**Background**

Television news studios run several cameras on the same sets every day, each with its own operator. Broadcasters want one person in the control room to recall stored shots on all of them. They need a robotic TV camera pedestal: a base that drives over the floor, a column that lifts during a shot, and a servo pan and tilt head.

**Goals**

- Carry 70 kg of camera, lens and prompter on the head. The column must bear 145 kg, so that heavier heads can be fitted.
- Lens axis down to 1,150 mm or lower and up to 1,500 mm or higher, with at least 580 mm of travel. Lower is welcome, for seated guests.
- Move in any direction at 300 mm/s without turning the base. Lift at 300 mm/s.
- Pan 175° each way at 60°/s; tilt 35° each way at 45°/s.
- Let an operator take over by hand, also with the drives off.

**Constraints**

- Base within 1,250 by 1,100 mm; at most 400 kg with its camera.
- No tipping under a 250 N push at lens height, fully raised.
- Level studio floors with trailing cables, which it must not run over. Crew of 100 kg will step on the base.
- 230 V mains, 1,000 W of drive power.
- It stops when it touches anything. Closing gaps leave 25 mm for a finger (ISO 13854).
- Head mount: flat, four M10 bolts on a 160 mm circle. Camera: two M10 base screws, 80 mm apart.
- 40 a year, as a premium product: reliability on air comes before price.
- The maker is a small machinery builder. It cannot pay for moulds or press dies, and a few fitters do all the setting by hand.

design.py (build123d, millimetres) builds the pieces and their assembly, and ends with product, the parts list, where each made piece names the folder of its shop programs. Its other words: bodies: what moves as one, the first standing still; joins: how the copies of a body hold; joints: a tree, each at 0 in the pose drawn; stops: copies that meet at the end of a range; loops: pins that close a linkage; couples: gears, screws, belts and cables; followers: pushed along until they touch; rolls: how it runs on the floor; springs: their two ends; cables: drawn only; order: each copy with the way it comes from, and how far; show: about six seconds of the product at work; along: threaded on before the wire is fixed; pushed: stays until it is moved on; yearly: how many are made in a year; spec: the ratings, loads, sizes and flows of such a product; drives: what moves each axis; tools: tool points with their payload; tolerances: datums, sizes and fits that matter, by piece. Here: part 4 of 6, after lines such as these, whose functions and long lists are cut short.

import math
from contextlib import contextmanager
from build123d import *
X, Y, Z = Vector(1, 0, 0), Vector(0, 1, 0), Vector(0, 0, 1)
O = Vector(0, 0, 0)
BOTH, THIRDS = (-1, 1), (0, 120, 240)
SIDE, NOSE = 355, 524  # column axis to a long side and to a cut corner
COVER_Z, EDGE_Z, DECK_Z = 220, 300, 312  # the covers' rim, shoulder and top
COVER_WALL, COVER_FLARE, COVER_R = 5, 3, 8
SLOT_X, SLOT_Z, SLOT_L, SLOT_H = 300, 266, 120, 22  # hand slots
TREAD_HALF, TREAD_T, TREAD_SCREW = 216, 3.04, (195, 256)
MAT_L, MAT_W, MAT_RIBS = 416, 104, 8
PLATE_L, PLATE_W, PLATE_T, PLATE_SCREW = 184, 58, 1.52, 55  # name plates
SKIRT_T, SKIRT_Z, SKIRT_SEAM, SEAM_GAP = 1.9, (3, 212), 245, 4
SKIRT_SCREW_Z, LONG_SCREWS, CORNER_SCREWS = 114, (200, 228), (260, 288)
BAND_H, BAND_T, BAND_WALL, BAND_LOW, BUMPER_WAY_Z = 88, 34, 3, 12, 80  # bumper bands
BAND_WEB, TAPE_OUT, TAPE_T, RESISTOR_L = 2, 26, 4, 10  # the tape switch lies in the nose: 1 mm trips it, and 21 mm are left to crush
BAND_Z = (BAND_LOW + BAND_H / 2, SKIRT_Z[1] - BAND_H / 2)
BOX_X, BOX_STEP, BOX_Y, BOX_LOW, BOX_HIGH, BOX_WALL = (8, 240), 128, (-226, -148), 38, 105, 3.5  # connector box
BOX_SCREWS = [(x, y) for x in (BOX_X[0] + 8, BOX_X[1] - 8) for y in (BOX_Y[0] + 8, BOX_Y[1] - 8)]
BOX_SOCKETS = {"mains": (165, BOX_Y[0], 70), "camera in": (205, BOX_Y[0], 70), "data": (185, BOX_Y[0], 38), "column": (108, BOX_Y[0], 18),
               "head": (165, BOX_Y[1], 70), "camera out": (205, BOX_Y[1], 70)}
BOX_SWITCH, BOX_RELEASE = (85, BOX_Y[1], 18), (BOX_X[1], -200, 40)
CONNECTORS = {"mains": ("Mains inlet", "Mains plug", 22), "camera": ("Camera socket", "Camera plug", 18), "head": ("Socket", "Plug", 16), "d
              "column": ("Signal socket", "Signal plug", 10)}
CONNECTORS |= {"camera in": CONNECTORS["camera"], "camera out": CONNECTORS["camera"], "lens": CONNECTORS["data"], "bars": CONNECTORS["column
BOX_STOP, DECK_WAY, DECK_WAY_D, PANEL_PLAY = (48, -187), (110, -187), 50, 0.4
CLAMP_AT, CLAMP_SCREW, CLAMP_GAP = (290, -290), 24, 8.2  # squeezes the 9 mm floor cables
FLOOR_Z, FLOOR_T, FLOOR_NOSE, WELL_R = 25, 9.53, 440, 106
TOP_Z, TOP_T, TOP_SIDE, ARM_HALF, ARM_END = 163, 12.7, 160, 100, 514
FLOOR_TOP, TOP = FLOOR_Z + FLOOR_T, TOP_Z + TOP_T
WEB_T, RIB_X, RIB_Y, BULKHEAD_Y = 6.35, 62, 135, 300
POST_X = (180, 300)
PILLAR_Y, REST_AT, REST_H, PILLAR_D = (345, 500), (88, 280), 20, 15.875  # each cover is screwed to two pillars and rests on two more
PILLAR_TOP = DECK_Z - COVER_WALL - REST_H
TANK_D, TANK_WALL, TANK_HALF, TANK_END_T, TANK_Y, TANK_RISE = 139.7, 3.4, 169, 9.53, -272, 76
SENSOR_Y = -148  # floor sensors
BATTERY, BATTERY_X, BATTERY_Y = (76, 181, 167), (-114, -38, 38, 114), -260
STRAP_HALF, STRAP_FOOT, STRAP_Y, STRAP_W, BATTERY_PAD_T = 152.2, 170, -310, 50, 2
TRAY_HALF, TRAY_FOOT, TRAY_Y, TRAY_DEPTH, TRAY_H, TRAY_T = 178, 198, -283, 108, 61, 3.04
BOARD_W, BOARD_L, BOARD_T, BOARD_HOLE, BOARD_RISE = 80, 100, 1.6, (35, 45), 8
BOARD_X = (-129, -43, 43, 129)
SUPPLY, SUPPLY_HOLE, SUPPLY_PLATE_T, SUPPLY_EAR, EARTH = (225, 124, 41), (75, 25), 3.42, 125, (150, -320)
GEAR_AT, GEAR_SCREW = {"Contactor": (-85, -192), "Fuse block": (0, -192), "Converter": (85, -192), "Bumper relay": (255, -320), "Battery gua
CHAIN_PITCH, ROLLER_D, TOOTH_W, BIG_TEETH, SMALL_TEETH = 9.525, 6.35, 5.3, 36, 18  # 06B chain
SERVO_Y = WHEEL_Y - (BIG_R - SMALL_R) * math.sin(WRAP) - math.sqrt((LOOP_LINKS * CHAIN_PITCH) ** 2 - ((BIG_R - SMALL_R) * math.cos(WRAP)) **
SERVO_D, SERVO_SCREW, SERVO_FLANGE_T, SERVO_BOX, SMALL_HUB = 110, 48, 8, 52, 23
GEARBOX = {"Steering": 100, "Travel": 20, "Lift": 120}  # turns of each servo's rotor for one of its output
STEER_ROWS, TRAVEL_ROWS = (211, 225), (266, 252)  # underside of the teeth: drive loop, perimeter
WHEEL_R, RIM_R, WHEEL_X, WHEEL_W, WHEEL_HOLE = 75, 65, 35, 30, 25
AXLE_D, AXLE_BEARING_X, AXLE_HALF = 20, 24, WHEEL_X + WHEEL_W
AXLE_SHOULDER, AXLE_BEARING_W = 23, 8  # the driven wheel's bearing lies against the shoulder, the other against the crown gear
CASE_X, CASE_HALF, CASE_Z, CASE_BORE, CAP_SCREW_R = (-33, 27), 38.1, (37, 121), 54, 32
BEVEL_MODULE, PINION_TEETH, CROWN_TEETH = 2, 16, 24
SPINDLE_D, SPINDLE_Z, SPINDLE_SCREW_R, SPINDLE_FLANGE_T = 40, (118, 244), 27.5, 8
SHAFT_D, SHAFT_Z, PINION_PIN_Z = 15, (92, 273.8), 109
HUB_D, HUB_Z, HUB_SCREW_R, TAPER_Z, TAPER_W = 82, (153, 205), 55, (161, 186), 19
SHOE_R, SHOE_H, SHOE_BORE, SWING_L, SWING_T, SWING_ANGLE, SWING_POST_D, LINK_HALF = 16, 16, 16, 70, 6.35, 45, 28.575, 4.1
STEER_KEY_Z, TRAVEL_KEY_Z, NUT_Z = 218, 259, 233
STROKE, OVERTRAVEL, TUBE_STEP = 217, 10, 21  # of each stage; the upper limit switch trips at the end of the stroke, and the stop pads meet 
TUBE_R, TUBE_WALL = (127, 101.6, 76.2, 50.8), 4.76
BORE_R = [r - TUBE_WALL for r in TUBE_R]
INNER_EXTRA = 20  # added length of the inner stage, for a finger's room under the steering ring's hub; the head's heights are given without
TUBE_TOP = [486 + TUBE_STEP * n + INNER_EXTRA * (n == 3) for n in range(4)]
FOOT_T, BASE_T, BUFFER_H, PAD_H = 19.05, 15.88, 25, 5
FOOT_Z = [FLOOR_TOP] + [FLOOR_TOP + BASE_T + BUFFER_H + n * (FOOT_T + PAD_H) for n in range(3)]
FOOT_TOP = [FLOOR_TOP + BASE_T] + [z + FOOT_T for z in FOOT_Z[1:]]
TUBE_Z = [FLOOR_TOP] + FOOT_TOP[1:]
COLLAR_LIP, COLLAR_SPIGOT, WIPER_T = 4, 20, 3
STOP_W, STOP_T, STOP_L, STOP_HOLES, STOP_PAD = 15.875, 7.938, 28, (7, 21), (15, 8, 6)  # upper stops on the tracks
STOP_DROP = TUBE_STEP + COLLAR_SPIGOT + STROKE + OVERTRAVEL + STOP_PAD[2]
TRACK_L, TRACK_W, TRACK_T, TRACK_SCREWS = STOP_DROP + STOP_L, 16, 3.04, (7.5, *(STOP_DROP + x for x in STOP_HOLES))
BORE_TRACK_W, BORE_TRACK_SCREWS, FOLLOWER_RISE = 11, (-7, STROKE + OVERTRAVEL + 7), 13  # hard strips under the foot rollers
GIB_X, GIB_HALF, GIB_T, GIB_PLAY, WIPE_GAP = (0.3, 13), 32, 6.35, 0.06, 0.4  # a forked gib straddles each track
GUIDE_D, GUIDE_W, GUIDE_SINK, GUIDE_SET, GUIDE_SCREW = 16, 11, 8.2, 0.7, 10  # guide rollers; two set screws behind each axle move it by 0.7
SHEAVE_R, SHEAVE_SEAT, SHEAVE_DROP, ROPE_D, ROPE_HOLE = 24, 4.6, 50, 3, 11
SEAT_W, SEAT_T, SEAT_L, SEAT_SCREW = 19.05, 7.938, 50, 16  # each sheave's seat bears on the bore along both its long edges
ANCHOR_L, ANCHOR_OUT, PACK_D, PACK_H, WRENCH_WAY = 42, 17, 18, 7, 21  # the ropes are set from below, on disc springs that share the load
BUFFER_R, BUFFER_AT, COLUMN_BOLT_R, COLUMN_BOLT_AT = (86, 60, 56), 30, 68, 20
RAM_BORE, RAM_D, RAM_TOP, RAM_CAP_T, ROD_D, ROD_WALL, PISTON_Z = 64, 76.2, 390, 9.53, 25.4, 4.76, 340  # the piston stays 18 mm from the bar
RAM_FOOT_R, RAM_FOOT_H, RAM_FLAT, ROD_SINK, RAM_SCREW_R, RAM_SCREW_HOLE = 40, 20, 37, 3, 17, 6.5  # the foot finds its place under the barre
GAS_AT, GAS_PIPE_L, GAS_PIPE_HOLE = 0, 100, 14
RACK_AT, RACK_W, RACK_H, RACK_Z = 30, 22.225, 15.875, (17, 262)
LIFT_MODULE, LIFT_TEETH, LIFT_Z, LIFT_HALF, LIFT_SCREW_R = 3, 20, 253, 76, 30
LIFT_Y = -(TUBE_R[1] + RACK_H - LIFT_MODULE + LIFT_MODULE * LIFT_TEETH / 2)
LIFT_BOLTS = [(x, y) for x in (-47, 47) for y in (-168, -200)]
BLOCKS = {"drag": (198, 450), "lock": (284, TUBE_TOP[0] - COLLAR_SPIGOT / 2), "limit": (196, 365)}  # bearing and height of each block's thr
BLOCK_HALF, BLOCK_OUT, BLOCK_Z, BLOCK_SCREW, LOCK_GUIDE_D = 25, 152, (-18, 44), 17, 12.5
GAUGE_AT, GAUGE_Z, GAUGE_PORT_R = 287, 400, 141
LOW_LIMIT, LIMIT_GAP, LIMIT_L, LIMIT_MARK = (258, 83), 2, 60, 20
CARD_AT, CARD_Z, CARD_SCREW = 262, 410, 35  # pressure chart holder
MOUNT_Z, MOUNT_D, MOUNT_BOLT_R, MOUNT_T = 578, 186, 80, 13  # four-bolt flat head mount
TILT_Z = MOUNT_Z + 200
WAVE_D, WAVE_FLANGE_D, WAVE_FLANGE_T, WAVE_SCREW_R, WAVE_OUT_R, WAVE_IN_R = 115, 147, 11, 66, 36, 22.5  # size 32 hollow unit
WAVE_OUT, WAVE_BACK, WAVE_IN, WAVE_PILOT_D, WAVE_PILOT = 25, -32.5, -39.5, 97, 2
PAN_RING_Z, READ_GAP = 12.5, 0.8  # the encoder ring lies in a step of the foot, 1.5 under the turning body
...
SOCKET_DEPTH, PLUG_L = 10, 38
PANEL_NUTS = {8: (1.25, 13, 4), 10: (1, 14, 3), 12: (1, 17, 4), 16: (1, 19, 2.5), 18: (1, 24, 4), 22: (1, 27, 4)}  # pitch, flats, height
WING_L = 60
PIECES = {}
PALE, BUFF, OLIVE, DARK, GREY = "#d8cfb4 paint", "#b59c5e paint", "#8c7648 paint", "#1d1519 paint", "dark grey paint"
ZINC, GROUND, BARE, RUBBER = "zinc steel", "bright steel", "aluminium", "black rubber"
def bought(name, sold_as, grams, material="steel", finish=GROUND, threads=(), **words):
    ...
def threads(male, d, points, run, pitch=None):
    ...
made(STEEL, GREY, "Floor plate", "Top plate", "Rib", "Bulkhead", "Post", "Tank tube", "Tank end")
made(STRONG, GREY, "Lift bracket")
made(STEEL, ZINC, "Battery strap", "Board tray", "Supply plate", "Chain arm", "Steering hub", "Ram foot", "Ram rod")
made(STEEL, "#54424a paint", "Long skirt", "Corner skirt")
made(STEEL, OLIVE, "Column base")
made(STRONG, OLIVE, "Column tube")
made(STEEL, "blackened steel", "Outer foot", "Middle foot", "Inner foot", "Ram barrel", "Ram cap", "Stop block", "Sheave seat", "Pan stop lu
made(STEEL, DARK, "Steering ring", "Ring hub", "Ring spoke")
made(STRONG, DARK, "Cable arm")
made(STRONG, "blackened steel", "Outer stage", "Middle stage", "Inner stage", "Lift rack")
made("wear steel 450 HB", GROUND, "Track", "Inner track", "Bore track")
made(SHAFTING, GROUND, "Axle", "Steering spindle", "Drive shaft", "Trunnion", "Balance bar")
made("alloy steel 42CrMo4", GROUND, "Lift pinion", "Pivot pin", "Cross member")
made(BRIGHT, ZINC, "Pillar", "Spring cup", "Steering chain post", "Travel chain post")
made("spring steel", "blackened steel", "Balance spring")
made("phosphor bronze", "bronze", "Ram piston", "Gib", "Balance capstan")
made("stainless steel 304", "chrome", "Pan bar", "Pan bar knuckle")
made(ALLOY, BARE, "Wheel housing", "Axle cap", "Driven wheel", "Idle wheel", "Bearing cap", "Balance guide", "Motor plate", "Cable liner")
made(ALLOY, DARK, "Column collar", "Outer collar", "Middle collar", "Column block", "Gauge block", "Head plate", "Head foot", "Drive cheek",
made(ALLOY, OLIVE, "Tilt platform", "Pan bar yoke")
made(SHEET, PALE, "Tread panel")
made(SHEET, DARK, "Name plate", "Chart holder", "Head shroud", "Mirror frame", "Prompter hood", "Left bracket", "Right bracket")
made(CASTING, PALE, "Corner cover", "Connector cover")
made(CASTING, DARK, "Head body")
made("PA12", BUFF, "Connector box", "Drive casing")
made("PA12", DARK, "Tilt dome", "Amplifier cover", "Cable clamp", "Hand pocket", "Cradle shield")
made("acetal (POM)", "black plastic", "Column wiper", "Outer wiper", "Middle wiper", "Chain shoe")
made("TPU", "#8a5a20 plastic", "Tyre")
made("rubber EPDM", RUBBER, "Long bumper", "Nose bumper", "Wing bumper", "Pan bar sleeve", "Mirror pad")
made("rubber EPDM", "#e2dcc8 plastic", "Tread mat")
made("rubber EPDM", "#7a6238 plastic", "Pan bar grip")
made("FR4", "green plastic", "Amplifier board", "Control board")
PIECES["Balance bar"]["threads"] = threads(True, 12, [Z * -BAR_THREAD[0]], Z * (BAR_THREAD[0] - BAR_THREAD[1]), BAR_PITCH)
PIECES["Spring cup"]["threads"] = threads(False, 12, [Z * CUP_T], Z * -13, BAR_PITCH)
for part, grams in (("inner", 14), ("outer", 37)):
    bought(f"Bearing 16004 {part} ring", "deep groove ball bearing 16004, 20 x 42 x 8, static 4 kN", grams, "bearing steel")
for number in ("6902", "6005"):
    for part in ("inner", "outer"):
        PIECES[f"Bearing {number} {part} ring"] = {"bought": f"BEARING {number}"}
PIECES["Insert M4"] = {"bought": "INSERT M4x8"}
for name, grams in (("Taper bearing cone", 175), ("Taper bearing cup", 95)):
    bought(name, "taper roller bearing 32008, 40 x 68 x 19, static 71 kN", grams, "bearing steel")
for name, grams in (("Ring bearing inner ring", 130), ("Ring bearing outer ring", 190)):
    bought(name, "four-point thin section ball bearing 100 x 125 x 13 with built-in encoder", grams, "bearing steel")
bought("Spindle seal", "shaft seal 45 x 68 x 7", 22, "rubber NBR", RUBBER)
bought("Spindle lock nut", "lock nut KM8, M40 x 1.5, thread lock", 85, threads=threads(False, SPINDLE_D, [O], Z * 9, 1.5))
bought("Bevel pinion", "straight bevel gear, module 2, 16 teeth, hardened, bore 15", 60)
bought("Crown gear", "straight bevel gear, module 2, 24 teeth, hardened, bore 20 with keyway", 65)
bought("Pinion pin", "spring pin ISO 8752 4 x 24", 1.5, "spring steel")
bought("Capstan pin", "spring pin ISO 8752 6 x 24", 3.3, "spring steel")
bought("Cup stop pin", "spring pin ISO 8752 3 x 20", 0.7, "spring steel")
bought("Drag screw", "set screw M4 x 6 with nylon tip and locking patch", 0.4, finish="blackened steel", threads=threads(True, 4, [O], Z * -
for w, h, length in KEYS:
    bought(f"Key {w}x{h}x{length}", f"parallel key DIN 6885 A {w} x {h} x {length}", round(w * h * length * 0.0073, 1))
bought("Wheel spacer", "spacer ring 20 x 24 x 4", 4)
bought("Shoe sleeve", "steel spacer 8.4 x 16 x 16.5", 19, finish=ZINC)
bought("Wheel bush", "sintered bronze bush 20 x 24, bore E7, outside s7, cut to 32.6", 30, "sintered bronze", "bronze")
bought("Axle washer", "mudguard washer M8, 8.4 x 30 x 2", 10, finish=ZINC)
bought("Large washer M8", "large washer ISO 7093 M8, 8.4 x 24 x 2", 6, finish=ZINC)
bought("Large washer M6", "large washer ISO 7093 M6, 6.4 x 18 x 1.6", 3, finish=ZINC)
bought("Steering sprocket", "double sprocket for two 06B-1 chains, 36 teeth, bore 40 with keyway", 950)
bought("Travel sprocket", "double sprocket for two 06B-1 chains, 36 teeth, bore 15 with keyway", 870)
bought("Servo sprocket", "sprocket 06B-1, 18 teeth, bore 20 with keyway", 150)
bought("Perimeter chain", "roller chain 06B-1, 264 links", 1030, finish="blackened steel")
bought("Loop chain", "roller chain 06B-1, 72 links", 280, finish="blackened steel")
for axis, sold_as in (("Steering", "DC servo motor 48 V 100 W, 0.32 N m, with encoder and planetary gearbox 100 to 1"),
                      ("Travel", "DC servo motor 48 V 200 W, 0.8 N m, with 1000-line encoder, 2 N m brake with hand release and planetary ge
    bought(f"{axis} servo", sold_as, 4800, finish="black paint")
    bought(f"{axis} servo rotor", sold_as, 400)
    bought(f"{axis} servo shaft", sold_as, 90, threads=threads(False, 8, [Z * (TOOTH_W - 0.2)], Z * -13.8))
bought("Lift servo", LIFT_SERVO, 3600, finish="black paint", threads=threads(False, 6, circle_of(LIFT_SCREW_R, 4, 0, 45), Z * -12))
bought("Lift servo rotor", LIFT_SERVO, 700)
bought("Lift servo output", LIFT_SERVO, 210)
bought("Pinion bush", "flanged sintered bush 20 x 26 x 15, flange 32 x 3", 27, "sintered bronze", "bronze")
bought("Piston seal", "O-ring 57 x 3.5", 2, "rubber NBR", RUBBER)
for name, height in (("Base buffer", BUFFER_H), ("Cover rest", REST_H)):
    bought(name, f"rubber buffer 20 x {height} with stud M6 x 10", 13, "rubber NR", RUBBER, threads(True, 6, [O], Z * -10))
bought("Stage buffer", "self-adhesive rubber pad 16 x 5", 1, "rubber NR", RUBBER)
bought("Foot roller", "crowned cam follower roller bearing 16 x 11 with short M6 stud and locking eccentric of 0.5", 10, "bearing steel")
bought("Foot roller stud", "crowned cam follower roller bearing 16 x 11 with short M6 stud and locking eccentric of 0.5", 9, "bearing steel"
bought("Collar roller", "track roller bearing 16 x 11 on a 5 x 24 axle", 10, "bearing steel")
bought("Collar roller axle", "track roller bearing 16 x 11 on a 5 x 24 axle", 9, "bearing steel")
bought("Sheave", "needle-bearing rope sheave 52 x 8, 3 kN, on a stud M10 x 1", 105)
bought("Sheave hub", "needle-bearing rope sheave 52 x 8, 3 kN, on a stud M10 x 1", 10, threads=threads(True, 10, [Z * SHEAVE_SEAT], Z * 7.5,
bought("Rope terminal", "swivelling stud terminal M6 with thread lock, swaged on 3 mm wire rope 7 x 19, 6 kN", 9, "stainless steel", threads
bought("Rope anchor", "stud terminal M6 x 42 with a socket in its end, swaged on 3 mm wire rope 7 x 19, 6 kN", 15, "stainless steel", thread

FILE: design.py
bought("Disc spring pack", "six disc springs 18 x 6.2 x 0.8 in series, free length 9, 1250 N flat", 8, "spring steel", "blackened steel")
bought("Stop pad", "self-adhesive polyurethane rubber pad 15 x 8 x 6, 90 Shore A", 1, "rubber PUR", RUBBER)
bought("Pan buffer", "polyurethane rubber cord 12, 90 Shore A, cut to 7", 1, "rubber PUR", RUBBER)
CATCH = "index plunger M12x1.5, pin 6, travel 6, no rest position"
bought("Catch body", CATCH, 16, finish=ZINC, threads=threads(True, 12, [-Z], Z * (1 - CATCH_THREAD), 1.5))
bought("Catch pin", CATCH, 16, finish="black plastic")
bought("Catch spacer", "spacer ring 12.2 x 18 x 7", 7, finish=ZINC)
bought("Bar sensor", "bonded two-axis strain gauge sensor with amplifier, 5 V, pulse outputs, chainable", 8, "PA6", "black plastic")
PIECES["Lock nut M6"] = {"bought": "ISO7040 M6"}
WAVE = "strain wave reducer, hollow unit 32, 100 to 1, 137 N m, bore 36"
bought("Reducer housing", WAVE, 3060, "alloy steel", "grey steel")
bought("Reducer output", WAVE, 900, "bearing steel", threads=threads(False, 5, circle_of(WAVE_OUT_R, 12, WAVE_OUT), Z * -7.5))
bought("Reducer input", WAVE, 400, "alloy steel", threads=threads(False, 4, circle_of(WAVE_IN_R, 6, WAVE_IN), Z * 4.5))
bought("Reducer pulley", "timing pulley HTD 3M, 75 teeth, bore 36, six screw holes", 100, "aluminium", BARE)
for axis, teeth, length, extra, grams in (("Pan", PAN_TEETH, 339, "", 980), ("Tilt", TILT_TEETH, 390, " and 1 N m brake with hand release lever", 1220)):
    sold_as = f"flat DC servo motor 48 V 150 W, 0.5 N m, with encoder{extra}"
    bought(f"{axis} motor", sold_as, grams, finish="black paint", threads=threads(False, 4, circle_of(MOTOR_SCREW_R, 4, 0, 45), Z * 7))
    bought(f"{axis} motor shaft", sold_as, 14)
    bought(f"{axis} pulley", f"timing pulley HTD 3M, {teeth} teeth, D bore 8", 16, "aluminium", BARE)
    bought(f"{axis} belt", f"timing belt HTD 3M, 3 mm pitch, 9 wide, {length} long", 9, "rubber", RUBBER, flexible=True)
bought("Balance bush", "wrapped bush 10 x 12 x 15, PTFE lined", 4, "bronze", "bronze")
STANDOFFS = [(3, BOARD_RISE), (4, PAN_POST), (4, TILT_POST)]
for m, length in STANDOFFS:
    bought(f"Standoff M{m}x{length}", f"hexagon standoff M{m} x {length}, male and female", round(0.02 * m * m * length + 0.3, 1), finish=ZINC,
           threads=threads(True, m, [O], Z * -2 * m) + threads(False, m, [Z * length], Z * -2 * m))
bought("Battery", "sealed lead-acid battery 12 V 17 Ah", 6100, "ABS", "grey plastic", threads(False, 5, BATTERY_POSTS, Z * -8))
bought("Battery pad", "self-adhesive foam rubber strip 40 x 3, drawn as squeezed", 8, "foam rubber EPDM", RUBBER)
bought("Grommet", "rubber sleeve grommet, bore 6.4, for a 9 mm hole", 0.4, "rubber EPDM", RUBBER)
bought("Cable eye grommet", "rubber sleeve grommet, bore 10, for a 14 mm hole", 0.8, "rubber EPDM", RUBBER)
bought("Pan bar cap", "rubber end plug for 22 x 3 tube", 4, "rubber EPDM", "#e2dcc8 plastic")
bought("Power supply", "enclosed power supply and charger, 100 to 240 V in, 48 V 600 W out, floating at 54 V, with mains fuse", 1100, "aluminium", BARE, threads(False, 4, four(*SUPPLY_HOLE), Z * 6))
bought("Earth stud", "earth stud M5 with toothed washer and ring lug", 6, "brass", "brass", threads(True, 5, [O], Z * -10))
bought("Contactor", "DC contactor 48 V 40 A, coil 12 V", 180, "PA6", "black plastic")
bought("Fuse block", "fuse block 58 V with negative bus, and six blade fuses on two separate buses", 90, "PA6", "black plastic")
bought("Converter", "DC converter 48 V to 12 V, 36 W", 90, "aluminium", BARE)
bought("Bumper relay", "safety edge relay 12 V for 8k2 tape switches, 10 ms, with force-guided contacts and a signal contact", 120, "PA6", "yellow plastic")
bought("Battery guard", "battery guard 48 V 40 A: charge current limited to 4 A, cut-off at 42 V", 260, "aluminium", BARE)
bought("Floor sensor", "optical floor sensor M18 x 1, 12 V", 45, "brass", "chrome", threads(True, 18, [O], Z * 44, 1))
bought("Limit switch", "inductive limit switch M12 x 1, 12 V, range 4 mm", 25, "brass", "chrome", threads(True, 12, [O], Z * (LIMIT_L - 6), 1))
bought("Pan encoder head", "magnetic encoder read head M12 x 1, 5 V", 25, "brass", "chrome", threads(True, 12, [O], Z * 49, 1))
bought("Pan encoder ring", "magnetic encoder ring 161 x 175 x 2, absolute", 27, "ferrite rubber", RUBBER)
bought("Steering encoder head", "magnetic encoder read head on a foot, 5 V", 30, "PA6", "black plastic")
bought("Steering encoder ring", "magnetic encoder ring 84 x 98 x 2, absolute", 15, "ferrite rubber", RUBBER)
bought("Tilt encoder", "hollow-shaft absolute encoder 46 x 14, bore 10, 5 V", 40, "PA6", "black plastic")
bought("Tilt encoder hub", "hollow-shaft absolute encoder 46 x 14, bore 10, 5 V", 6, "aluminium", BARE)
TAPES = {"Long": 460, "Nose": 230, "Short": 140}
for size, length in TAPES.items():
    bought(f"{size} tape switch", f"tape switch 14 x 4, {length} long, with a lead and a flat plug at each end", length // 14, "PVC", "yellow plastic")
bought("End resistor", "8k2 end plug for tape switches", 1, "PVC", "black plastic")
bought("Stop button", "emergency stop button 16 mm, twist release, two opening contacts", 25, "PA6", "#8e1a14 plastic", threads(True, 16, [O], Z * -9.5, 1))
bought("Main switch", "rotary on-off switch 16 mm, 60 V DC 2 A", 15, "PA6", "black plastic", threads(True, 16, [O], Z * -9.5, 1))
bought("Release button", "hold-to-run push button 16 mm, four changeover contacts, 60 V DC 2 A", 18, "PA6", "black plastic", threads(True, 16, [O], Z * -9.5, 1))
bought("Battery fuse", "battery terminal fuse 30 A 58 V with insulating cap, M5", 12, "PA6", "red plastic", threads(True, 5, [O], Z * -7))
for name, sold_as, material, finish in (("mains", "locking mains connector, touch-proof, 2 poles and leading earth, 250 V 16 A", "PA6", "black plastic"),
                                        ("camera", "triax camera connector", "brass", "chrome"),
                                        ("head", "keyed circular connector, 8 poles, 60 V 10 A", "PA6", "black plastic"),
                                        ("data", "circular connector M12, A-coded, 5 poles, 60 V 4 A", "PA6", "black plastic"),
                                        ("column", "circular connector M8, 4 poles, 30 V 3 A", "PA6", "black plastic")):
    fixed, free, m = CONNECTORS[name]
    bought(fixed, f"panel half, M{m} x 1, of a {sold_as}", m // 2, material, finish, threads(True, m, [O], Z * -SOCKET_DEPTH, 1))
    bought(free, f"cable plug, with cord grip, of a {sold_as}", 3 * m // 2, material, finish)
for (m, (pitch, _, height)), grams in zip(PANEL_NUTS.items(), (3, 2.5, 4.5, 2.5, 8, 9)):
    bought(f"Panel nut M{m}", f"thin panel nut M{m} x {pitch}", grams, "brass", "chrome", threads(False, m, [O], Z * height, pitch))
GAS_THREAD = threads(True, 10, [O], Z * -6.5, 1)
bought("Hose nipple", "compression nipple M10 x 1 for 6 x 4 nylon hose, 25 bar, with sealing ring", 12, "brass", "brass", GAS_THREAD)
bought("Gas pipe", "extension nipple M10 x 1, male and female, 100 long, 25 bar, with sealing ring", 90, "brass", "brass", GAS_THREAD + threads(False, 10, [Z * GAS_PIPE_L], Z * -8, 1))
bought("Fill valve", "nitrogen fill valve M10 x 1, with sealing ring", 16, "brass", "brass", GAS_THREAD)
bought("Relief valve", "relief valve 20 bar, M10 x 1, with sealing ring", 16, "brass", "brass", GAS_THREAD)

bought("Pressure gauge", "back-entry pressure gauge 40 mm, 25 bar, M10 x 1", 60, "brass", "chrome", threads(True, 10, [O], Z * -6, 1))
KNOBS = {"Drag knob": (12, BLOCK_OUT - TUBE_R[1] + 2, 26, 2), "Column lock": (12, 55, 26, 2), "Wedge knob": (8, 25, 26, 16), "Brake release": (8, 14, 30, 8)}  # thread, stud, grip, neck
for name, sold_as, finish, pitch in (("Drag knob", "star knob M12 x 1 with nylon tip", "black plastic", 1), ("Column lock", "star knob with stud M12 x 1 x 55, class 8.8, with locking patch", "black plastic", 1),
                                     ("Wedge knob", "stainless star knob M8 x 25", "chrome", None), ("Brake release", "star knob M8 x 14 with locking patch", "black plastic", None)):
    bought(name, sold_as, 45, finish=finish, threads=threads(True, KNOBS[name][0], [O], Z * -KNOBS[name][1], pitch))
bought("Wing screw", "wing screw M10 x 60", 85, "stainless steel", "chrome", threads(True, 10, [O], Z * -WING_L))
bought("Rosette", "serrated locking plate 46, bore 10.5, with four drive pegs", 40, "stainless steel", "chrome")
bought("Zoom demand", "lens zoom demand with pan bar clamp", 450, "aluminium", DARK)
bought("Mirror", "beam-splitter glass 70/30, 3 mm, cut to size", 1090, "glass", "clear")
CAMERA, LENS, MONITOR = "studio television camera with 7 inch viewfinder", "studio zoom lens with zoom and focus servos", "prompter monitor"
bought("Camera", CAMERA, 17000, "aluminium", BUFF, threads(False, 10, [(0, y, CAMERA_Z) for y in CAMERA_SCREWS], Z * 14) + threads(False, CONNECTORS["camera"][2], [CAMERA_PLUG], X * 12, 1))
bought("Lens", LENS, 9500, "aluminium", "#cdb878 paint", threads(False, 10, [(0, LENS_SCREW, SHELF_Z)], Z * 14))
bought("Monitor", MONITOR, 11000, "aluminium", BUFF, [t for s in BOTH for t in threads(False, 6, [(s * MONITOR_HALF, y, z) for y, z in MONITOR_SCREWS], X * -s * 12)])
for name, sold_as, grams, finish in (("Camera rail", CAMERA, 60, "#3a2418 paint"), ("Camera panel", CAMERA, 200, "#3a2c20 paint"), ("Camera handles", CAMERA, 500, BUFF),
                                     ("Viewfinder", CAMERA, 4200, BUFF), ("Viewfinder base", CAMERA, 700, DARK), ("Viewfinder bezel", CAMERA, 200, DARK),
                                     ("Viewfinder screen", CAMERA, 150, "white plastic"), ("Viewfinder handle", CAMERA, 150, "#4a3a28 paint"),
                                     ("Lens hood", LENS, 300, DARK), ("Monitor screen", MONITOR, 900, DARK)):
    bought(name, sold_as, grams, "aluminium", finish)


# ---- Places, bodies and joins, in the order of assembly

PLACES, BODIES, JOINS, STEPS = {}, {"base": []}, [], [[]]
JOINTS, COUPLES, STOPS, SPRINGS = [], [], [], []
SCREW_KINDS = {"Cap": "ISO4762", "Button": "ISO7380", "Countersunk": "ISO10642", "Hexagon": "ISO4017", "Set": "ISO4026"}


def place(piece, places, body="base"):
    names = []
    for where in places if isinstance(places, list) else [places]:
        PLACES.setdefault(piece, []).append(where)
        names.append(f"{piece}-{len(PLACES[piece])}")
    BODIES.setdefault(body, []).extend(names)
    return names


def step(names, *moves):
    """The moves lead from its place outward; with none, it is laid down first."""
    STEPS[-1].append({"put": names} | ({"path": list(moves)} if len(moves) > 1 else {"from": moves[0].normalized(), "travel": moves[0].length} if moves else {}))
    return names


def put(piece, places, body="base", *moves):
    return step(place(piece, places, body), *moves)


def wind(piece, where, body="base"):
    """A chain is laid round and closed with its link; an endless belt is slipped on before its motor is slid back"""
    STEPS[-1].append({"put": place(piece, where, body), "in_place": "wound"})
    return STEPS[-1][-1]["put"][0]


def screws(kind, m, length, frame, points, along, body="base", lock=False, then=()):
    name = f"{kind} screw M{m}x{length}" + " with thread lock" * lock
    PIECES[name] = {"bought": f"{SCREW_KINDS[kind]} M{m}x{length}"}
    return put(name, [frame * on(p, -along) for p in points], body, way(frame, along * -(length + 2)), *then)


def join(how, these, those):
    JOINS.extend([a, b, how] for a, b in zip(these, those * len(these) if len(those) == 1 else those))
    return these


def dowels(d, length, frame, points, along, body, seat):
    """Driven in until flush at the points."""
    PIECES[f"Dowel {d}x{length}"] = {"bought": f"ISO2338 {d}x{length}"}
    join("press", put(f"Dowel {d}x{length}", [frame * on(p, along) for p in points], body, way(frame, along * -(length + 2))), seat)


@contextmanager
def group(name, *moves):
    STEPS.append([])
    yield
    steps = STEPS.pop()
    STEPS[-1].append({"group": name, "steps": steps})
    step(["@" + name], *moves)


def hinge(name, parent, where, **words):
    JOINTS.append({"name": name, "type": "hinge", "on": parent, "moves": name, "at": where.position, "axis": way(where, Z), **words})


def couple(follows, drive, first, second, **words):
    COUPLES.append({"follows": follows, "drive": drive, "between": first + second, **words})


def bearing(number, where, inner_body, outer_body, move):
    rings = place(f"Bearing {number} inner ring", where, inner_body), place(f"Bearing {number} outer ring", where, outer_body)
    step(rings[0] + rings[1], move)
    return rings


def unit(fixed, moving, where, fixed_body, moving_body, *moves):
    parts = place(fixed, where, fixed_body), place(moving, where, moving_body)
    step(parts[0] + parts[1], *moves)
    return parts


def servo_rotor(axis, case, output_joint, output):
    """The rotor turns on a hinge of its own, and drives the output through the servo's planetary gearbox."""
    name = f"{axis.lower()} rotor"
    armature = place(f"{axis} servo rotor", case, name)
    hinge(name, "base", case)
    couple(name, output_joint, armature, output, ratio=GEARBOX[axis], unit=True)
    return armature


def radial(r, angle, z, aside=0):
    return on(polar(r, angle, z, aside), polar(1, angle), -Z)


HERE = Location()

# Chassis: arc welded
floor = put("Floor plate", Pos(0, 0, FLOOR_Z))
TANK = SIDES[1] * on((0, TANK_Y, FLOOR_TOP + TANK_RISE), X, Y)
with group("tank", Z * 200):
    shell = put("Tank tube", TANK * Pos(0, 0, -TANK_HALF))
    for s in BOTH:
        join("weld", join("weld", put("Tank end", TANK * Pos(0, 0, s * TANK_HALF - TANK_END_T * (s < 0)), "base", way(TANK, Z * s * 30)), shell), floor)
WEB_Z = (FLOOR_TOP + TOP_Z) / 2
ribs = join("weld", put("Rib", [c * on((s * RIB_X, (RIB_Y + BULKHEAD_Y) / 2, WEB_Z), X * s, Y) for c in CORNERS for s in BOTH], "base", Z * 200), floor)
bulkheads = join("weld", put("Bulkhead", [c * on((0, BULKHEAD_Y, WEB_Z), Y, X) for c in CORNERS], "base", Z * 200), floor)
join("weld", ribs + bulkheads, put("Top plate", Pos(0, 0, TOP_Z), "base", Z * 100))
join("weld", put("Post", [side * on((0, WEB_T / 2 - SIDE, 0), Y * -s, X * s) for side in SIDES for s in BOTH], "base", Z * 300), floor)
for s in BOTH:
    put("Hose nipple", TANK * on(Z * s * (TANK_HALF + TANK_END_T), Z * s), "base", way(TANK, Z * s * 10))
join("press", put("Grommet", on((SKIRT_SEAM, WEB_T - SIDE, BUMPER_WAY_Z), Y), "base", Y * 10), ["Post-2"])
put("Floor sensor", [side * Pos(0, SENSOR_Y, FLOOR_Z - 6) for side in SIDES], "base", Z * -60)
put("Panel nut M18", [side * on((0, SENSOR_Y, FLOOR_Z), -Z) for side in SIDES], "base", Z * -20)
put("Pillar", [Pos(p + Z * TOP) for p in PILLARS], "base", Z * 120)
screws("Button", 6, 20, Pos(0, 0, TOP_Z), PILLARS, Z, then=[Z * -TOP_Z])
put("Cover rest", [Pos(p + Z * PILLAR_TOP) for p in RESTS], "base", Z * 20)
put("Steering encoder head", READER * Pos(0, 0, TOP), "base", Z * 120)
screws("Cap", 5, 12, Pos(0, 0, TOP + 3), READER_SCREWS, -Z)

# Batteries and electronics
for x in BATTERY_X:
    put("Battery", SIDES[2] * Pos(x, BATTERY_Y, FLOOR_TOP), "base", way(SIDES[2], Y * -200))
put("Battery fuse", PLACES["Battery"][-1] * Pos(BATTERY_POSTS[1]), "base", Z * 30)
with group("battery strap", way(SIDES[2], Y * -100)):
    strap = put("Battery strap", SIDES[2] * Pos(0, STRAP_Y, FLOOR_TOP))
    join("glue", put("Battery pad", SIDES[2] * Pos(0, STRAP_Y, FLOOR_TOP + BATTERY[2]), "base", Z * -180), strap)
screws("Cap", 5, 10, Pos(0, 0, FLOOR_TOP + SKIRT_T), STRAP_SCREWS, -Z)
for name, (x, y) in GEAR_AT.items():
    put(name, Pos(x, y, FLOOR_TOP), "base", Y * -200 if abs(x) < POST_X[0] else Z * 250)
screws("Cap", 5, 12, Pos(0, 0, FLOOR_TOP + 3), GEAR_SCREWS, -Z)
with group("power supply", Y * -150):
    put("Supply plate", Pos(0, TRAY_Y, FLOOR_TOP))
    put("Power supply", Pos(0, TRAY_Y, FLOOR_TOP + SUPPLY_PLATE_T), "base", Z * 20)
    screws("Countersunk", 4, 8, Pos(0, TRAY_Y, FLOOR_TOP), four(*SUPPLY_HOLE), Z)
screws("Cap", 5, 12, Pos(0, 0, FLOOR_TOP + SUPPLY_PLATE_T), SUPPLY_SCREWS, -Z)
put("Earth stud", Pos(*EARTH, FLOOR_TOP), "base", Z * 20)
put("Board tray", Pos(0, TRAY_Y, FLOOR_TOP), "base", Y * -8, Z * 300)
screws("Cap", 5, 12, Pos(0, 0, FLOOR_TOP + TRAY_T), TRAY_SCREWS, -Z)
BASE_BOARD_PLACES = [Pos(x, TRAY_Y, FLOOR_TOP + TRAY_H + TRAY_T + BOARD_RISE) for x in BOARD_X]  # travel, steering, control, lift


def board(piece, at, body, *moves):
    put(f"Standoff M3x{BOARD_RISE}", [at * Pos(p) for p in four(*BOARD_HOLE, -BOARD_RISE)], body, way(at, Z * 20))
    put(piece, at, body, *moves)
    screws("Cap", 3, 6, at, four(*BOARD_HOLE, BOARD_T), -Z, body)


for k, at in enumerate(BASE_BOARD_PLACES):
    board("Control board" if k == 2 else "Amplifier board", at, "base", Z * 200)

# Wheel units. The bevel ratio equals wheel radius over wheel offset, so the driven tyre rolls without scrub while the unit steers.
STEER, ROLL = ["steer", "steer left", "steer right"], ["travel", "travel left", "travel right"]
TYRES, STEER_SPROCKETS, TRAVEL_SPROCKETS = [], [], []
for k, centre in enumerate(WHEELS):
    at, steer, roll, shaft, idle = Pos(centre), STEER[k], ROLL[k], f"drive shaft {k + 1}", f"idle wheel {k + 1}"
    along = at * on(Z * WHEEL_R, X, Y)
    out = lambda x: along * Pos(0, 0, x)
    with group(f"wheel unit {k + 1}", Z * -300):
        housing = put("Wheel housing", at, steer)
        near = bearing("16004", out(-AXLE_SHOULDER - AXLE_BEARING_W), roll, steer, X * 70)
        with group(f"axle {k + 1}", X * 110):
            axle = put("Axle", along, roll)
            join("press", put("Key 6x6x12", out(AXLE_KEYS[0][0]) * Pos(AXLE_D / 2 - 3.5, 0), roll, Y * 10), axle)
            crown = put("Crown gear", along, roll, X * 60)
        with group(f"axle cap {k + 1}", X * 50):
            cap = put("Axle cap", out(CASE_X[1]), steer)
            far = bearing("16004", out(AXLE_BEARING_X), roll, steer, X * -20)
        join("press", near[0] + far[0], axle)
        join("press", near[1] + far[1], housing + cap)
        screws("Countersunk", 4, 12, at * Pos(6, 0), CAP_SCREWS, -X, steer)
        with group(f"spindle {k + 1}", Z * 60):
            spindle = put("Steering spindle", at, steer)
            lower = bearing("6902", at * Pos(0, 0, SPINDLE_Z[0]), shaft, steer, Z * -20)
            inner = put("Drive shaft", at, shaft, Z * 170)
            upper = bearing("6902", at * Pos(0, 0, SPINDLE_Z[1] - 7), shaft, steer, Z * 50)
            pinion = put("Bevel pinion", at * Pos(0, 0, WHEEL_R), shaft, Z * -40)
            join("press", pinion + inner, put("Pinion pin", at * on((-12, 0, PINION_PIN_Z), X), shaft, X * 40))
        join("press", lower[0] + upper[0], inner)
        join("press", lower[1] + upper[1], spindle)
        screws("Cap", 5, 16, at * Pos(0, 0, SPINDLE_FLANGE_T), SPINDLE_SCREWS, -Z, steer)
        with group(f"hub {k + 1}", Z * 130):
            hub = put("Steering hub", at * CORNERS[k])
            for z, s in zip(TAPER_Z, BOTH):
                join("press", unit("Taper bearing cup", "Taper bearing cone", at * on(Z * (z + TAPER_W * (s > 0)), Z * -s), "base", steer, Z * s * 40)[0], hub)
            join("press", put("Spindle seal", at * Pos(0, 0, HUB_Z[0]), "base", Z * -20), hub)
        put("Wheel spacer", out(-WHEEL_X), roll, X * -50)
        join("press", put("Key 6x6x22", out(AXLE_KEYS[1][0]) * Pos(AXLE_D / 2 - 3.5, 0), roll, Y * 10), axle)
        with group(f"driven wheel {k + 1}", X * -50):
            wheel = put("Driven wheel", out(-AXLE_HALF), roll)
            TYRES.append([roll, *join("glue", put("Tyre", out(-AXLE_HALF), roll, X * -40), wheel)])
        with group(f"twin wheel {k + 1}", X * 50):
            wheel = put("Idle wheel", out(WHEEL_X), idle)
            TYRES.append([idle, *join("glue", put("Tyre", out(WHEEL_X), idle, X * 40), wheel)])
            join("press", put("Wheel bush", out(AXLE_BEARING_X + AXLE_BEARING_W + 0.2), idle, X * -40), wheel)
        for s in BOTH:
            put("Axle washer", along * on(Z * s * AXLE_HALF, Z * s), roll, X * s * 10)
            screws("Button", 8, 12, along, [Z * s * (AXLE_HALF + 2)], Z * -s, roll, lock=True)
    put("Large washer M8", [at * CORNERS[k] * Pos(p) for p in circle_of(HUB_SCREW_R, 4, TOP, 45)], "base", Z * 120)
    screws("Hexagon", 8, 25, at * CORNERS[k], circle_of(HUB_SCREW_R, 4, TOP + 2, 45), -Z)
    join("press", put("Key 12x8x22", at * Pos(SPINDLE_D / 2 - 5, 0, STEER_KEY_Z), steer, X * 12), spindle)
    with group(f"steering sprocket {k + 1}", Z * 100):
        STEER_SPROCKETS.append(put("Steering sprocket", at, steer))
        if k == 2:
            join("glue", put("Steering encoder ring", at * Pos(0, 0, STEER_ROWS[0] - 2), steer, Z * -20), STEER_SPROCKETS[k])
    put("Spindle lock nut", at * Pos(0, 0, NUT_Z), steer, Z * 60)
    join("press", put("Key 5x5x22", at * Pos(SHAFT_D / 2 - 3, 0, TRAVEL_KEY_Z), shaft, X * 12), inner)
    TRAVEL_SPROCKETS.append(put("Travel sprocket", at, shaft, Z * 50))
    put("Large washer M6", at * Pos(0, 0, SHAFT_Z[1] + 0.2), shaft, Z * 20)
    screws("Button", 6, 12, at, [Z * (SHAFT_Z[1] + 1.8)], -Z, shaft, lock=True)
    hinge(steer, "base", at)
    hinge(shaft, steer, at * Pos(0, 0, SPINDLE_Z[0]))
    hinge(roll, steer, along)
    hinge(idle, steer, out(WHEEL_X))  # its bush turns on the axle
    couple(*((shaft, roll, pinion, crown) if k == 0 else (roll, shaft, crown, pinion)), ratio=-(CROWN_TEETH / PINION_TEETH) ** (1 if k == 0 else -1))

# Steering and travel servos, each with a loop to one wheel unit and a chain round all three
for k, (axis, rows) in enumerate((("Steering", STEER_ROWS), ("Travel", TRAVEL_ROWS))):
    at, case, output = CORNERS[k] * Pos(0, SERVO_Y, rows[0]), CORNERS[k] * Pos(0, SERVO_Y, TOP), f"{axis.lower()} servo"
    shaft = place(f"{axis} servo shaft", at, output)
    step(place(f"{axis} servo", case) + shaft + servo_rotor(axis, case, output, shaft), Z * 260)
    screws("Cap", 8, 20, CORNERS[k] * Pos(0, SERVO_Y), four(SERVO_SCREW, SERVO_SCREW, TOP + SERVO_FLANGE_T), -Z)
    join("press", put("Key 6x6x25", at * Pos(6.5, 0, SERVO_KEY_Z), output, way(at, X * 12)), shaft)
    put("Servo sprocket", at, output, Z * 90)
    put("Large washer M8", at * Pos(0, 0, TOOTH_W), output, Z * 80)
    screws("Button", 8, 12, at, [Z * (TOOTH_W + 2)], -Z, output, lock=True)
    hinge(output, "base", at)
CHAINS = []
for k, (axis, rows, length) in enumerate((("Steering", STEER_ROWS, 55), ("Travel", TRAVEL_ROWS, 80))):
    loop_z, run_z = (z + TOOTH_W / 2 for z in rows)
    seat = run_z - SHOE_H / 2
    put(f"{axis} chain post", [at * Pos(0, 0, TOP) for at in SWINGS[k]], "base", Z * 140)
    put("Chain arm", [at * Pos(0, 0, seat - SWING_T) for at in SWINGS[k]], "base", Z * 100)
    screws("Cap", 8, length, HERE, [point(at, 0, 0, seat) for at in SWINGS[k]], -Z, lock=True)
    for piece, z in (("Shoe sleeve", seat), ("Chain shoe", seat), ("Large washer M8", seat + SHOE_SLEEVE_L)):
        put(piece, [at * Pos(SWING_L, 0, z) for at in SWINGS[k]], "base", Z * 100)
    screws("Cap", 8, 25, HERE, [point(at, SWING_L, 0, seat + SHOE_SLEEVE_L + 2) for at in SWINGS[k]], -Z, lock=True)
    CHAINS.append([wind("Loop chain", CORNERS[k] * Pos(0, 0, loop_z)), wind("Perimeter chain", Pos(0, 0, run_z) * Rot(0, 180 * k, 0))])
couple("steering servo", "steer", ["Servo sprocket-1"], STEER_SPROCKETS[0], belt=CHAINS[0][0])
for k in (1, 2):
    couple(STEER[k], "steer", STEER_SPROCKETS[k], STEER_SPROCKETS[0], belt=CHAINS[0][1])
    couple(f"drive shaft {k + 1}", "drive shaft 1", TRAVEL_SPROCKETS[k], TRAVEL_SPROCKETS[0], belt=CHAINS[1][1])
couple("travel servo", "drive shaft 2", ["Servo sprocket-2"], TRAVEL_SPROCKETS[1], belt=CHAINS[1][0])

# Column, nested from the inside out
STAGE = ["base", "lift", "middle stage", "inner stage"]
LEVEL = ["Column", "Outer", "Middle", "Inner"]
STOP_PADS, BUFFERS = {}, {}


def ram():
    at = Rot(0, 0, GAS_AT) * Pos(0, 0, FOOT_TOP[0])
    with group("ram", Z * 460):
        foot = put("Ram foot", at)
        plunger = join("weld", put("Ram rod", at * Pos(0, 0, RAM_FOOT_H - ROD_SINK), "base", Z * 20), foot)
        piston = join("glue", put("Ram piston", Pos(0, 0, PISTON_Z), "base", Z * 30), plunger)  # retaining compound, which also seals it
        join("press", put("Piston seal", Pos(0, 0, PISTON_Z + PISTON_GROOVE[1] + 1.75), "base", Z * 20), piston)  # not pressed but stretched into its groove
    screws("Cap", 5, 25, at, circle_of(RAM_SCREW_R, 3, -BASE_T, 60), Z)


def column(n):
    """Tube n with all that it holds."""
    body, top, angles = STAGE[n], TUBE_TOP[n], bearings_of(n)
    foot = put(f"{LEVEL[n]} foot" if n else "Column base", Pos(0, 0, FOOT_Z[n]), body)
    if n == 1:
        barrel = join("weld", put("Ram barrel", Pos(0, 0, FOOT_TOP[n]), body, Z * 20), foot)
        join("weld", put("Ram cap", Pos(0, 0, RAM_TOP), body, Z * 20), barrel)
    wall = join("weld", put(f"{LEVEL[n]} stage" if n else "Column tube", Pos(0, 0, TUBE_Z[n]), body, Z * 300), foot)
    if n == 1:
        join("weld", wall + foot, put("Lift rack", Rot(0, 0, RACK_AT) * Pos(TUBE_R[n] + RACK_H - LIFT_MODULE, 0, LIFT_Z), body, polar(40, RACK_AT)))
    for a in followers_of(n + 1):
        rest = FOOT_Z[n + 1] + FOLLOWER_RISE
        put("Bore track", radial(chord_r(n, BORE_TRACK_W), a, rest), body, Z * 460)
        screws("Countersunk", 4, 8, radial(TUBE_R[n], a, rest), [X * -rise for rise in BORE_TRACK_SCREWS], -Z, body, lock=True)
    if n == 0:
        ram()
    if n < 3:
        spots = [Pos(p) for p in circle_of(BUFFER_R[n], 3, FOOT_TOP[n], BUFFER_AT)]
        BUFFERS[n] = join("glue", put("Stage buffer", spots, body, Z * 460), foot) if n else put("Base buffer", spots, body, Z * 460)
    if n < 2:
        put("Rope anchor", [Pos(p) for p in rope_points(n + 1, 1, FOOT_Z[n] - ANCHOR_OUT + ANCHOR_L)], body, Z * 460)
    else:
        put("Rope terminal", [Pos(p) for p in rope_points(n - 1, -1, FOOT_TOP[n])], body, Z * 460)
    if n < 3:
        with group(f"stage {n + 1}", Z * 500):
            column(n + 1)
    for piece, drop in (("Disc spring pack", 0), ("Lock nut M6", PACK_H)) if n < 2 else ():
        put(piece, [on(p, -Z) for p in rope_points(n + 1, 1, FOOT_Z[n] - drop)], body, Z * -30)
    for k, a in enumerate(angles if n in (1, 2) else ()):
        at, sheave = radial(sheave_r(n), a, top - SHEAVE_DROP), f"sheave {3 * n + k - 2}"
        with group(f"{sheave} on its seat", Z * 130):
            put("Sheave seat", at * Pos(0, 0, SHEAVE_SEAT), body)
            unit("Sheave hub", "Sheave", at, body, sheave, way(at, Z * -20))
        screws("Countersunk", 6, 12, radial(TUBE_R[n], a, top - SHEAVE_DROP), [X * s * SEAT_SCREW for s in BOTH], -Z, body, lock=True)
        hinge(sheave, body, at)
    for k, a in enumerate(angles if n else ()):
        put("Inner track" if n == 3 else "Track", radial(TUBE_R[n], a, top), body, polar(30, a))  # the tracks' beds of epoxy on the round tube are left out
        at = radial(TUBE_R[n] + TRACK_T, a, top - STOP_DROP - INNER_EXTRA * (n == 3))
        stop = put("Stop block", at, body, polar(30, a))
        screws("Button", 6, 16, at, [(x, 0, STOP_T) for x in STOP_HOLES], -Z, body, lock=True)
        STOP_PADS[n] = join("glue", put("Stop pad", at * on(Z * STOP_PAD[1] / 2, -X, Y), body, polar(30, a)), stop)
    for k, a in enumerate(followers_of(n)):
        at, roller = on(polar(follower_r(n), a, FOOT_Z[n] + FOLLOWER_RISE), polar(1, a + 90)), f"foot roller {3 * n + k - 2}"
        unit("Foot roller stud", "Foot roller", at, body, roller, polar(-80, a + 90))
        hinge(roller, body, at)
    if n == 3:
        return
    ring = put(f"{LEVEL[n]} collar", Pos(0, 0, top), body, Z * 100)
    for k, a in enumerate(bearings_of(n + 1)):
        at, roller = on(polar(roller_r(n), a, top + COLLAR_LIP - GUIDE_SINK), polar(1, a + 90)), f"collar roller {3 * n + k + 1}"
        unit("Collar roller axle", "Collar roller", at, body, roller, Z * 100)
        screws("Set", 4, 6, radial(roller_r(n) + 2.5 + 6, a, at.position.Z), [Y * s * GUIDE_SCREW for s in BOTH], -Z, body, lock=True)
        hinge(roller, body, at)
    put("Gib", gib_places(n, top + COLLAR_LIP + GIB_T / 2), body, Z * 100)
    screws("Button", 4, 12, HERE, gib_screws(n, top + COLLAR_LIP + GIB_T), -Z, body, lock=True)
    dowels(4, 12, HERE, gib_dowels(n, top + COLLAR_LIP + GIB_T), -Z, body, ring)
    put(f"{LEVEL[n]} wiper", Pos(0, 0, top + COLLAR_LIP), body, Z * 100)
    screws("Button", 3, 8, HERE, wiper_screws(n, top + COLLAR_LIP + WIPER_T), -Z, body)
    JOINTS.append({"name": STAGE[n + 1], "type": "slide", "on": body, "moves": STAGE[n + 1], "at": Z * top, "axis": Z, "range": [0, STROKE + OVERTRAVEL]})
    STOPS.append({"joint": STAGE[n + 1], "at": 0, "between": [f"{LEVEL[n + 1]} foot-1", BUFFERS[n][0]]})
    STOPS.append({"joint": STAGE[n + 1], "at": STROKE + OVERTRAVEL, "between": STOP_PADS[n + 1] + ring})


def top_screws(n, angles, over):
    for a in angles:
        screws("Button", 6, 16, radial(TUBE_R[n] + over, a, TUBE_TOP[n] - TRACK_SCREWS[0]), [O], -Z, STAGE[n], then=[polar(600, a, 20)] * (n == 3))


with group("column", Z * 300):
    column(0)
    for n in range(3):
        top_screws(n, bearings_of(n), TRACK_T * (n > 0))
    for piece, r, length in (("Gas pipe", RAM_FLAT, GAS_PIPE_L), ("Hose nipple", RAM_FLAT + GAS_PIPE_L, 12)):
        put(piece, radial(r, GAS_AT, FOOT_TOP[0] + RAM_FOOT_H / 2), "base", polar(length, GAS_AT))
screws("Cap", 10, 25, HERE, circle_of(COLUMN_BOLT_R, 6, FLOOR_Z, COLUMN_BOLT_AT), Z)
put("Limit switch", radial(BORE_R[0] + 0.5, *LOW_LIMIT), "base", polar(46, LOW_LIMIT[0]), Z * 250)
put("Panel nut M12", radial(TUBE_R[0], *LOW_LIMIT), "base", polar(60, LOW_LIMIT[0]))

# Lift drive
LIFT = SIDES[1] * Pos(0, 0, TOP)
PINION = SIDES[1] * on((0, LIFT_Y, LIFT_Z), X, Y)

with group("lift drive", polar(22, RACK_AT), Z * 400):
    bracket = put("Lift bracket", LIFT)
    join("press", put("Pinion bush", PINION * on(Z * LIFT_HALF, -Z), "base", way(PINION, Z * -20), Z * 80), bracket)
    with group("lift pinion", way(PINION, Z * -14), Z * 80):
        pinion = put("Lift pinion", PINION, "lift pinion")
        join("press", put("Key 6x6x45", PINION * Pos(6.5, 0, LIFT_KEY_Z), "lift pinion", way(PINION, X * 12)), pinion)
    case = PINION * Pos(0, 0, -LIFT_HALF - WEB_T)
    sleeve = place("Lift servo output", case, "lift pinion")
    step(place("Lift servo", case) + sleeve + servo_rotor("Lift", case, "lift pinion", sleeve), way(PINION, Z * -60))
    screws("Cap", 6, 16, LIFT, LIFT_SCREWS, -X)
screws("Cap", 8, 16, LIFT, level(LIFT_BOLTS, WEB_T), -Z)
hinge("lift pinion", "base", PINION)
couple("lift pinion", "lift", pinion, ["Lift rack-1"], ratio=360 / (math.pi * LIFT_MODULE * LIFT_TEETH))

# Skirts, bumpers, covers and treads
for k, side in enumerate(SIDES):
    with group(f"long bumper {k + 1}", way(side, Y * -40)):
        skirt = put("Long skirt", side * on(Y * -SIDE, -Y, X))
        for z in BAND_Z:
            at = side * Pos(0, -SIDE - SKIRT_T, z) * Rot(0, 0, 180)
            band = join("glue", put("Long bumper", at, "base", way(at, Y * 20)), skirt)
            join("glue", put("Long tape switch", at, "base", way(at, X * 500)), band)
        if k == 0:
            join("glue", put("End resistor", at * Pos(-(TAPES["Long"] + RESISTOR_L) / 2, 0), "base", way(at, X * -30)), band)
    screws("Button", 5, 8, side, [(s * x, -SIDE - SKIRT_T, SKIRT_SCREW_Z) for s in BOTH for x in LONG_SCREWS], Y)
WING_X = SKIRT_SEAM + SEAM_GAP / 2 + WING_BAND / 2
for k, corner in enumerate(CORNERS):
    wings = [(corner * SIDES[1], 1), (corner * SIDES[2], -1)]
    with group(f"corner bumper {k + 1}", way(corner, Y * 160)):
        skirt = put("Corner skirt", corner)
        for z in BAND_Z:
            for piece, at in [("Nose bumper", corner * Pos(0, NOSE + SKIRT_T, z))] + [("Wing bumper", side * on((s * WING_X, -SIDE - SKIRT_T, z), Z * -s, X * s)) for side, s in wings]:
                with group(f"{piece.lower()} {len(PLACES.get(piece, [])) + 1}", way(at, Y * 30)):
                    band = join("glue", put(piece, at), skirt)
                    join("glue", put("Nose tape switch" if piece == "Nose bumper" else "Short tape switch", at, "base", way(at, X * 260)), band)
    for side, s in wings:
        screws("Button", 5, 8, side, [(s * x, -SIDE - SKIRT_T, SKIRT_SCREW_Z) for x in CORNER_SCREWS], Y)
SOCKET_PLACES = {name: on((x, y, DECK_Z + z), -Y if y == BOX_Y[0] else Y) for name, (x, y, z) in BOX_SOCKETS.items()}


def connector(name, at, body="base", wall=0, *then):
    fixed, free, m = CONNECTORS[name]
    socket = put(fixed, at, body, way(at, Z * 20))
    if wall:
        put(f"Panel nut M{m}", at * on(Z * -wall, -Z), body, way(at, Z * -14), *then)
    join("press", put(free, at, body, way(at, Z * 20)), socket)


def deck_cover(piece, corner):
    shell = put(piece, corner)
    for side, s in ((SIDES[1], 1), (SIDES[2], -1)):
        at = corner * side * SIDE_WALL * Pos(s * SLOT_X, SLOT_Z - EDGE_Z, -COVER_WALL)
        join("glue", put("Hand pocket", at, "base", way(at, Z * -5), Z * -80), shell)
    return shell


for k, corner in enumerate(CORNERS[:2]):
    with group(f"corner cover {k + 1}", Z * 100, way(corner, Y * 400)):
        deck_cover("Corner cover", corner)
with group("connector cover", Z * 100, way(CORNERS[2], Y * 400)):
    deck_cover("Connector cover", CORNERS[2])
    with group("connector box", Z * 20):
        box = put("Connector box", Pos(0, 0, DECK_Z))
        join("press", put("Insert M4", [on((*p, DECK_Z), -Z) for p in BOX_SCREWS], "base", Z * -20), box)  # knurled and set with heat
        put("Stop button", Pos(*BOX_STOP, DECK_Z + BOX_LOW), "base", Z * 40)
        put("Panel nut M16", on((*BOX_STOP, DECK_Z + BOX_LOW - BOX_WALL), -Z), "base", Z * -50)
        at = Pos(0, 0, DECK_Z) * on(BOX_SWITCH, Y)
        put("Main switch", at, "base", Y * 40)
        put("Panel nut M16", at * on(Z * -BOX_WALL, -Z), "base", Y * -28, Z * -50)
        for name, at in SOCKET_PLACES.items():
            connector(name, at, "base", BOX_WALL, Z * -120)
        at = Pos(0, 0, DECK_Z) * on(BOX_RELEASE, X)
        put("Release button", at, "base", X * 40)
        put("Panel nut M16", at * on(Z * -BOX_WALL, -Z), "base", X * -28, Z * -60)
    screws("Button", 4, 12, HERE, level(BOX_SCREWS, DECK_Z - COVER_WALL), Z)
    put("Cable clamp", CLAMP_PLACE, "base", Z * 20)
    screws("Cap", 5, 16, CLAMP_PLACE, [(0, s * CLAMP_SCREW, 10) for s in BOTH], -Z)
for corner in CORNERS:
    screws("Cap", 6, 16, corner, [(0, y, COVER_SEAT) for y in PILLAR_Y], -Z)
    put("Name plate", corner * NOSE_FACE, "base", Z * 20)
    screws("Button", 3, 8, corner * NOSE_FACE, [(0, s * PLATE_SCREW, PLATE_T) for s in BOTH], -Z)
for side in SIDES:
    panel = put("Tread panel", side, "base", Z * 4, way(side, Y * -130))
    join("glue", put("Tread mat", side * SIDE_FACE * Pos(0, -MAT_W - 8), "base", Z * 20), panel)
    screws("Button", 5, 8, side, [(s * TREAD_SCREW[0], -SIDE - TREAD_T, TREAD_SCREW[1]) for s in BOTH], Y)

# Controls on the column. Hand screws, here and on the head, are drawn as set and have no joint
for name, (a, z) in BLOCKS.items():
    put("Column block", Rot(0, 0, a) * Pos(0, 0, z) * Rot(180 * (name == "lock"), 0, 0), "base", polar(20, a))
put("Gauge block", Rot(0, 0, GAUGE_AT) * Pos(0, 0, GAUGE_Z), "base", polar(20, GAUGE_AT))
for a, z in (*BLOCKS.values(), (GAUGE_AT, GAUGE_Z - 22)):
    screws("Cap", 5, 20, Rot(0, 0, a), [(BLOCK_OUT - 11, s * BLOCK_SCREW, z) for s in BOTH], -X, then=[polar(12, a), Z * 200])
for piece, r, name in (("Drag knob", BLOCK_OUT + 2, "drag"), ("Column lock", BLOCK_OUT + 6, "lock"), ("Limit switch", TUBE_R[1] + LIMIT_GAP, "limit")):
    put(piece, radial(r, *BLOCKS[name]), "base", polar(60, BLOCKS[name][0]))
put("Panel nut M12", radial(BLOCK_OUT, *BLOCKS["limit"]), "base", polar(20, BLOCKS["limit"][0]))
GAUGE = Rot(0, 0, GAUGE_AT) * Pos(0, 0, GAUGE_Z)
for piece, at in (("Pressure gauge", on((BLOCK_OUT, 0, GAUGE_RISE), X)), ("Hose nipple", on((GAUGE_PORT_R, 0, -GAUGE_HALF), -Z)),
                  ("Fill valve", on((GAUGE_PORT_R, BLOCK_HALF, VALVE_RISE[1]), Y)), ("Relief valve", on((GAUGE_PORT_R, -BLOCK_HALF, VALVE_RISE[0]), -Y))):
    put(piece, GAUGE * at, "base", way(GAUGE * at, Z * 12))
put("Chart holder", radial(TUBE_R[0], CARD_AT, CARD_Z), "base", polar(20, CARD_AT))
screws("Button", 3, 8, radial(TUBE_R[0] + TRACK_T, CARD_AT, CARD_Z), [X * s * CARD_SCREW for s in BOTH], -Z)


# Head, built on the bench

def reducer(name, at, housing_body, output_body):
    step(place("Reducer housing", at, housing_body) + place("Reducer output", at, output_body) + place("Reducer input", at, f"{name} input"), way(at, Z * (80 if name == "pan" else -60)))
    if name == "tilt":
        return screws("Cap", 5, 20, at, circle_of(WAVE_SCREW_R, 12, 0, 15), Z, housing_body)
    screws("Cap", 5, 20, at, circle_of(WAVE_SCREW_R, 12, WAVE_FLANGE_T, 15)[1:-1], -Z, housing_body)
    put("Pan stop lug", at * Pos(0, 0, WAVE_FLANGE_T), housing_body, way(at, Z * 40))
    return screws("Countersunk", 5, 35, at * Pos(0, 0, WAVE_FLANGE_T), LUG_SCREWS, -Z, housing_body, lock=True)


def belt_drive(axis, k, wave, at, post, teeth):
    name, middle = axis.lower(), wave * Pos(0, 0, WAVE_IN - PULLEY_W / 2)
    big = put("Reducer pulley", middle, f"{name} input", way(wave, Z * -220))
    screws("Cap", 4, 12, middle, circle_of(WAVE_IN_R, 6, 5.8 - PULLEY_W / 2), Z, f"{name} input", lock=True)
    put(f"Standoff M4x{post}", [at * Pos(p) for p in four(*MOTOR_POST, -post)], "pan", way(at, Z * 240))
    hub = at * Pos(0, 0, point(at.inverse(), middle.position).Z)
    with group(f"{name} motor", way(at, Z * 220)):
        put("Motor plate", at, "pan")
        shaft = unit(f"{axis} motor", f"{axis} motor shaft", at * Pos(0, 0, MOTOR_PLATE_T), "pan", f"{name} motor", way(at, Z * 40))[1]
        screws("Button", 4, 10, at, circle_of(MOTOR_SCREW_R, 4, 0, 45), Z, "pan")
        small = join("press", put(f"{axis} pulley", hub, f"{name} motor", way(at, Z * -30)), shaft)  # held by a set screw on the flat
    screws("Button", 4, 10, at, four(*MOTOR_POST, MOTOR_PLATE_T), -Z, "pan")
    belt = wind(f"{axis} belt", on(middle.position, way(at, Z), hub.position - middle.position), "pan")
    hinge(f"{name} input", "pan", middle)
    hinge(f"{name} motor", "pan", on(hub.position, way(middle, Z)))
    couple(f"{name} input", name, [f"Reducer input-{k}"], [f"Reducer {'housing' if name == 'pan' else 'output'}-{k}"], ratio=-100, unit=True)
    couple(f"{name} motor", f"{name} input", small, big, belt=belt)


TOP_STAGE = STAGE[3]
RIGHT = way(HEAD, X)
TILT = HEAD * on(Z * TILT_Z, X, Y)  # z along the tilt axis, y up
ROCKER, CROSS = (HEAD * Pos(0, 0, z) for z in (TILT_Z - GUIDE_DROP, TILT_Z + CRANK))
SPRING_Z = BEAM_SQ / 2 - SPRING_SINK
PAN_READER_Z = MOUNT_Z + PAN_RING_Z + 2 + READ_GAP
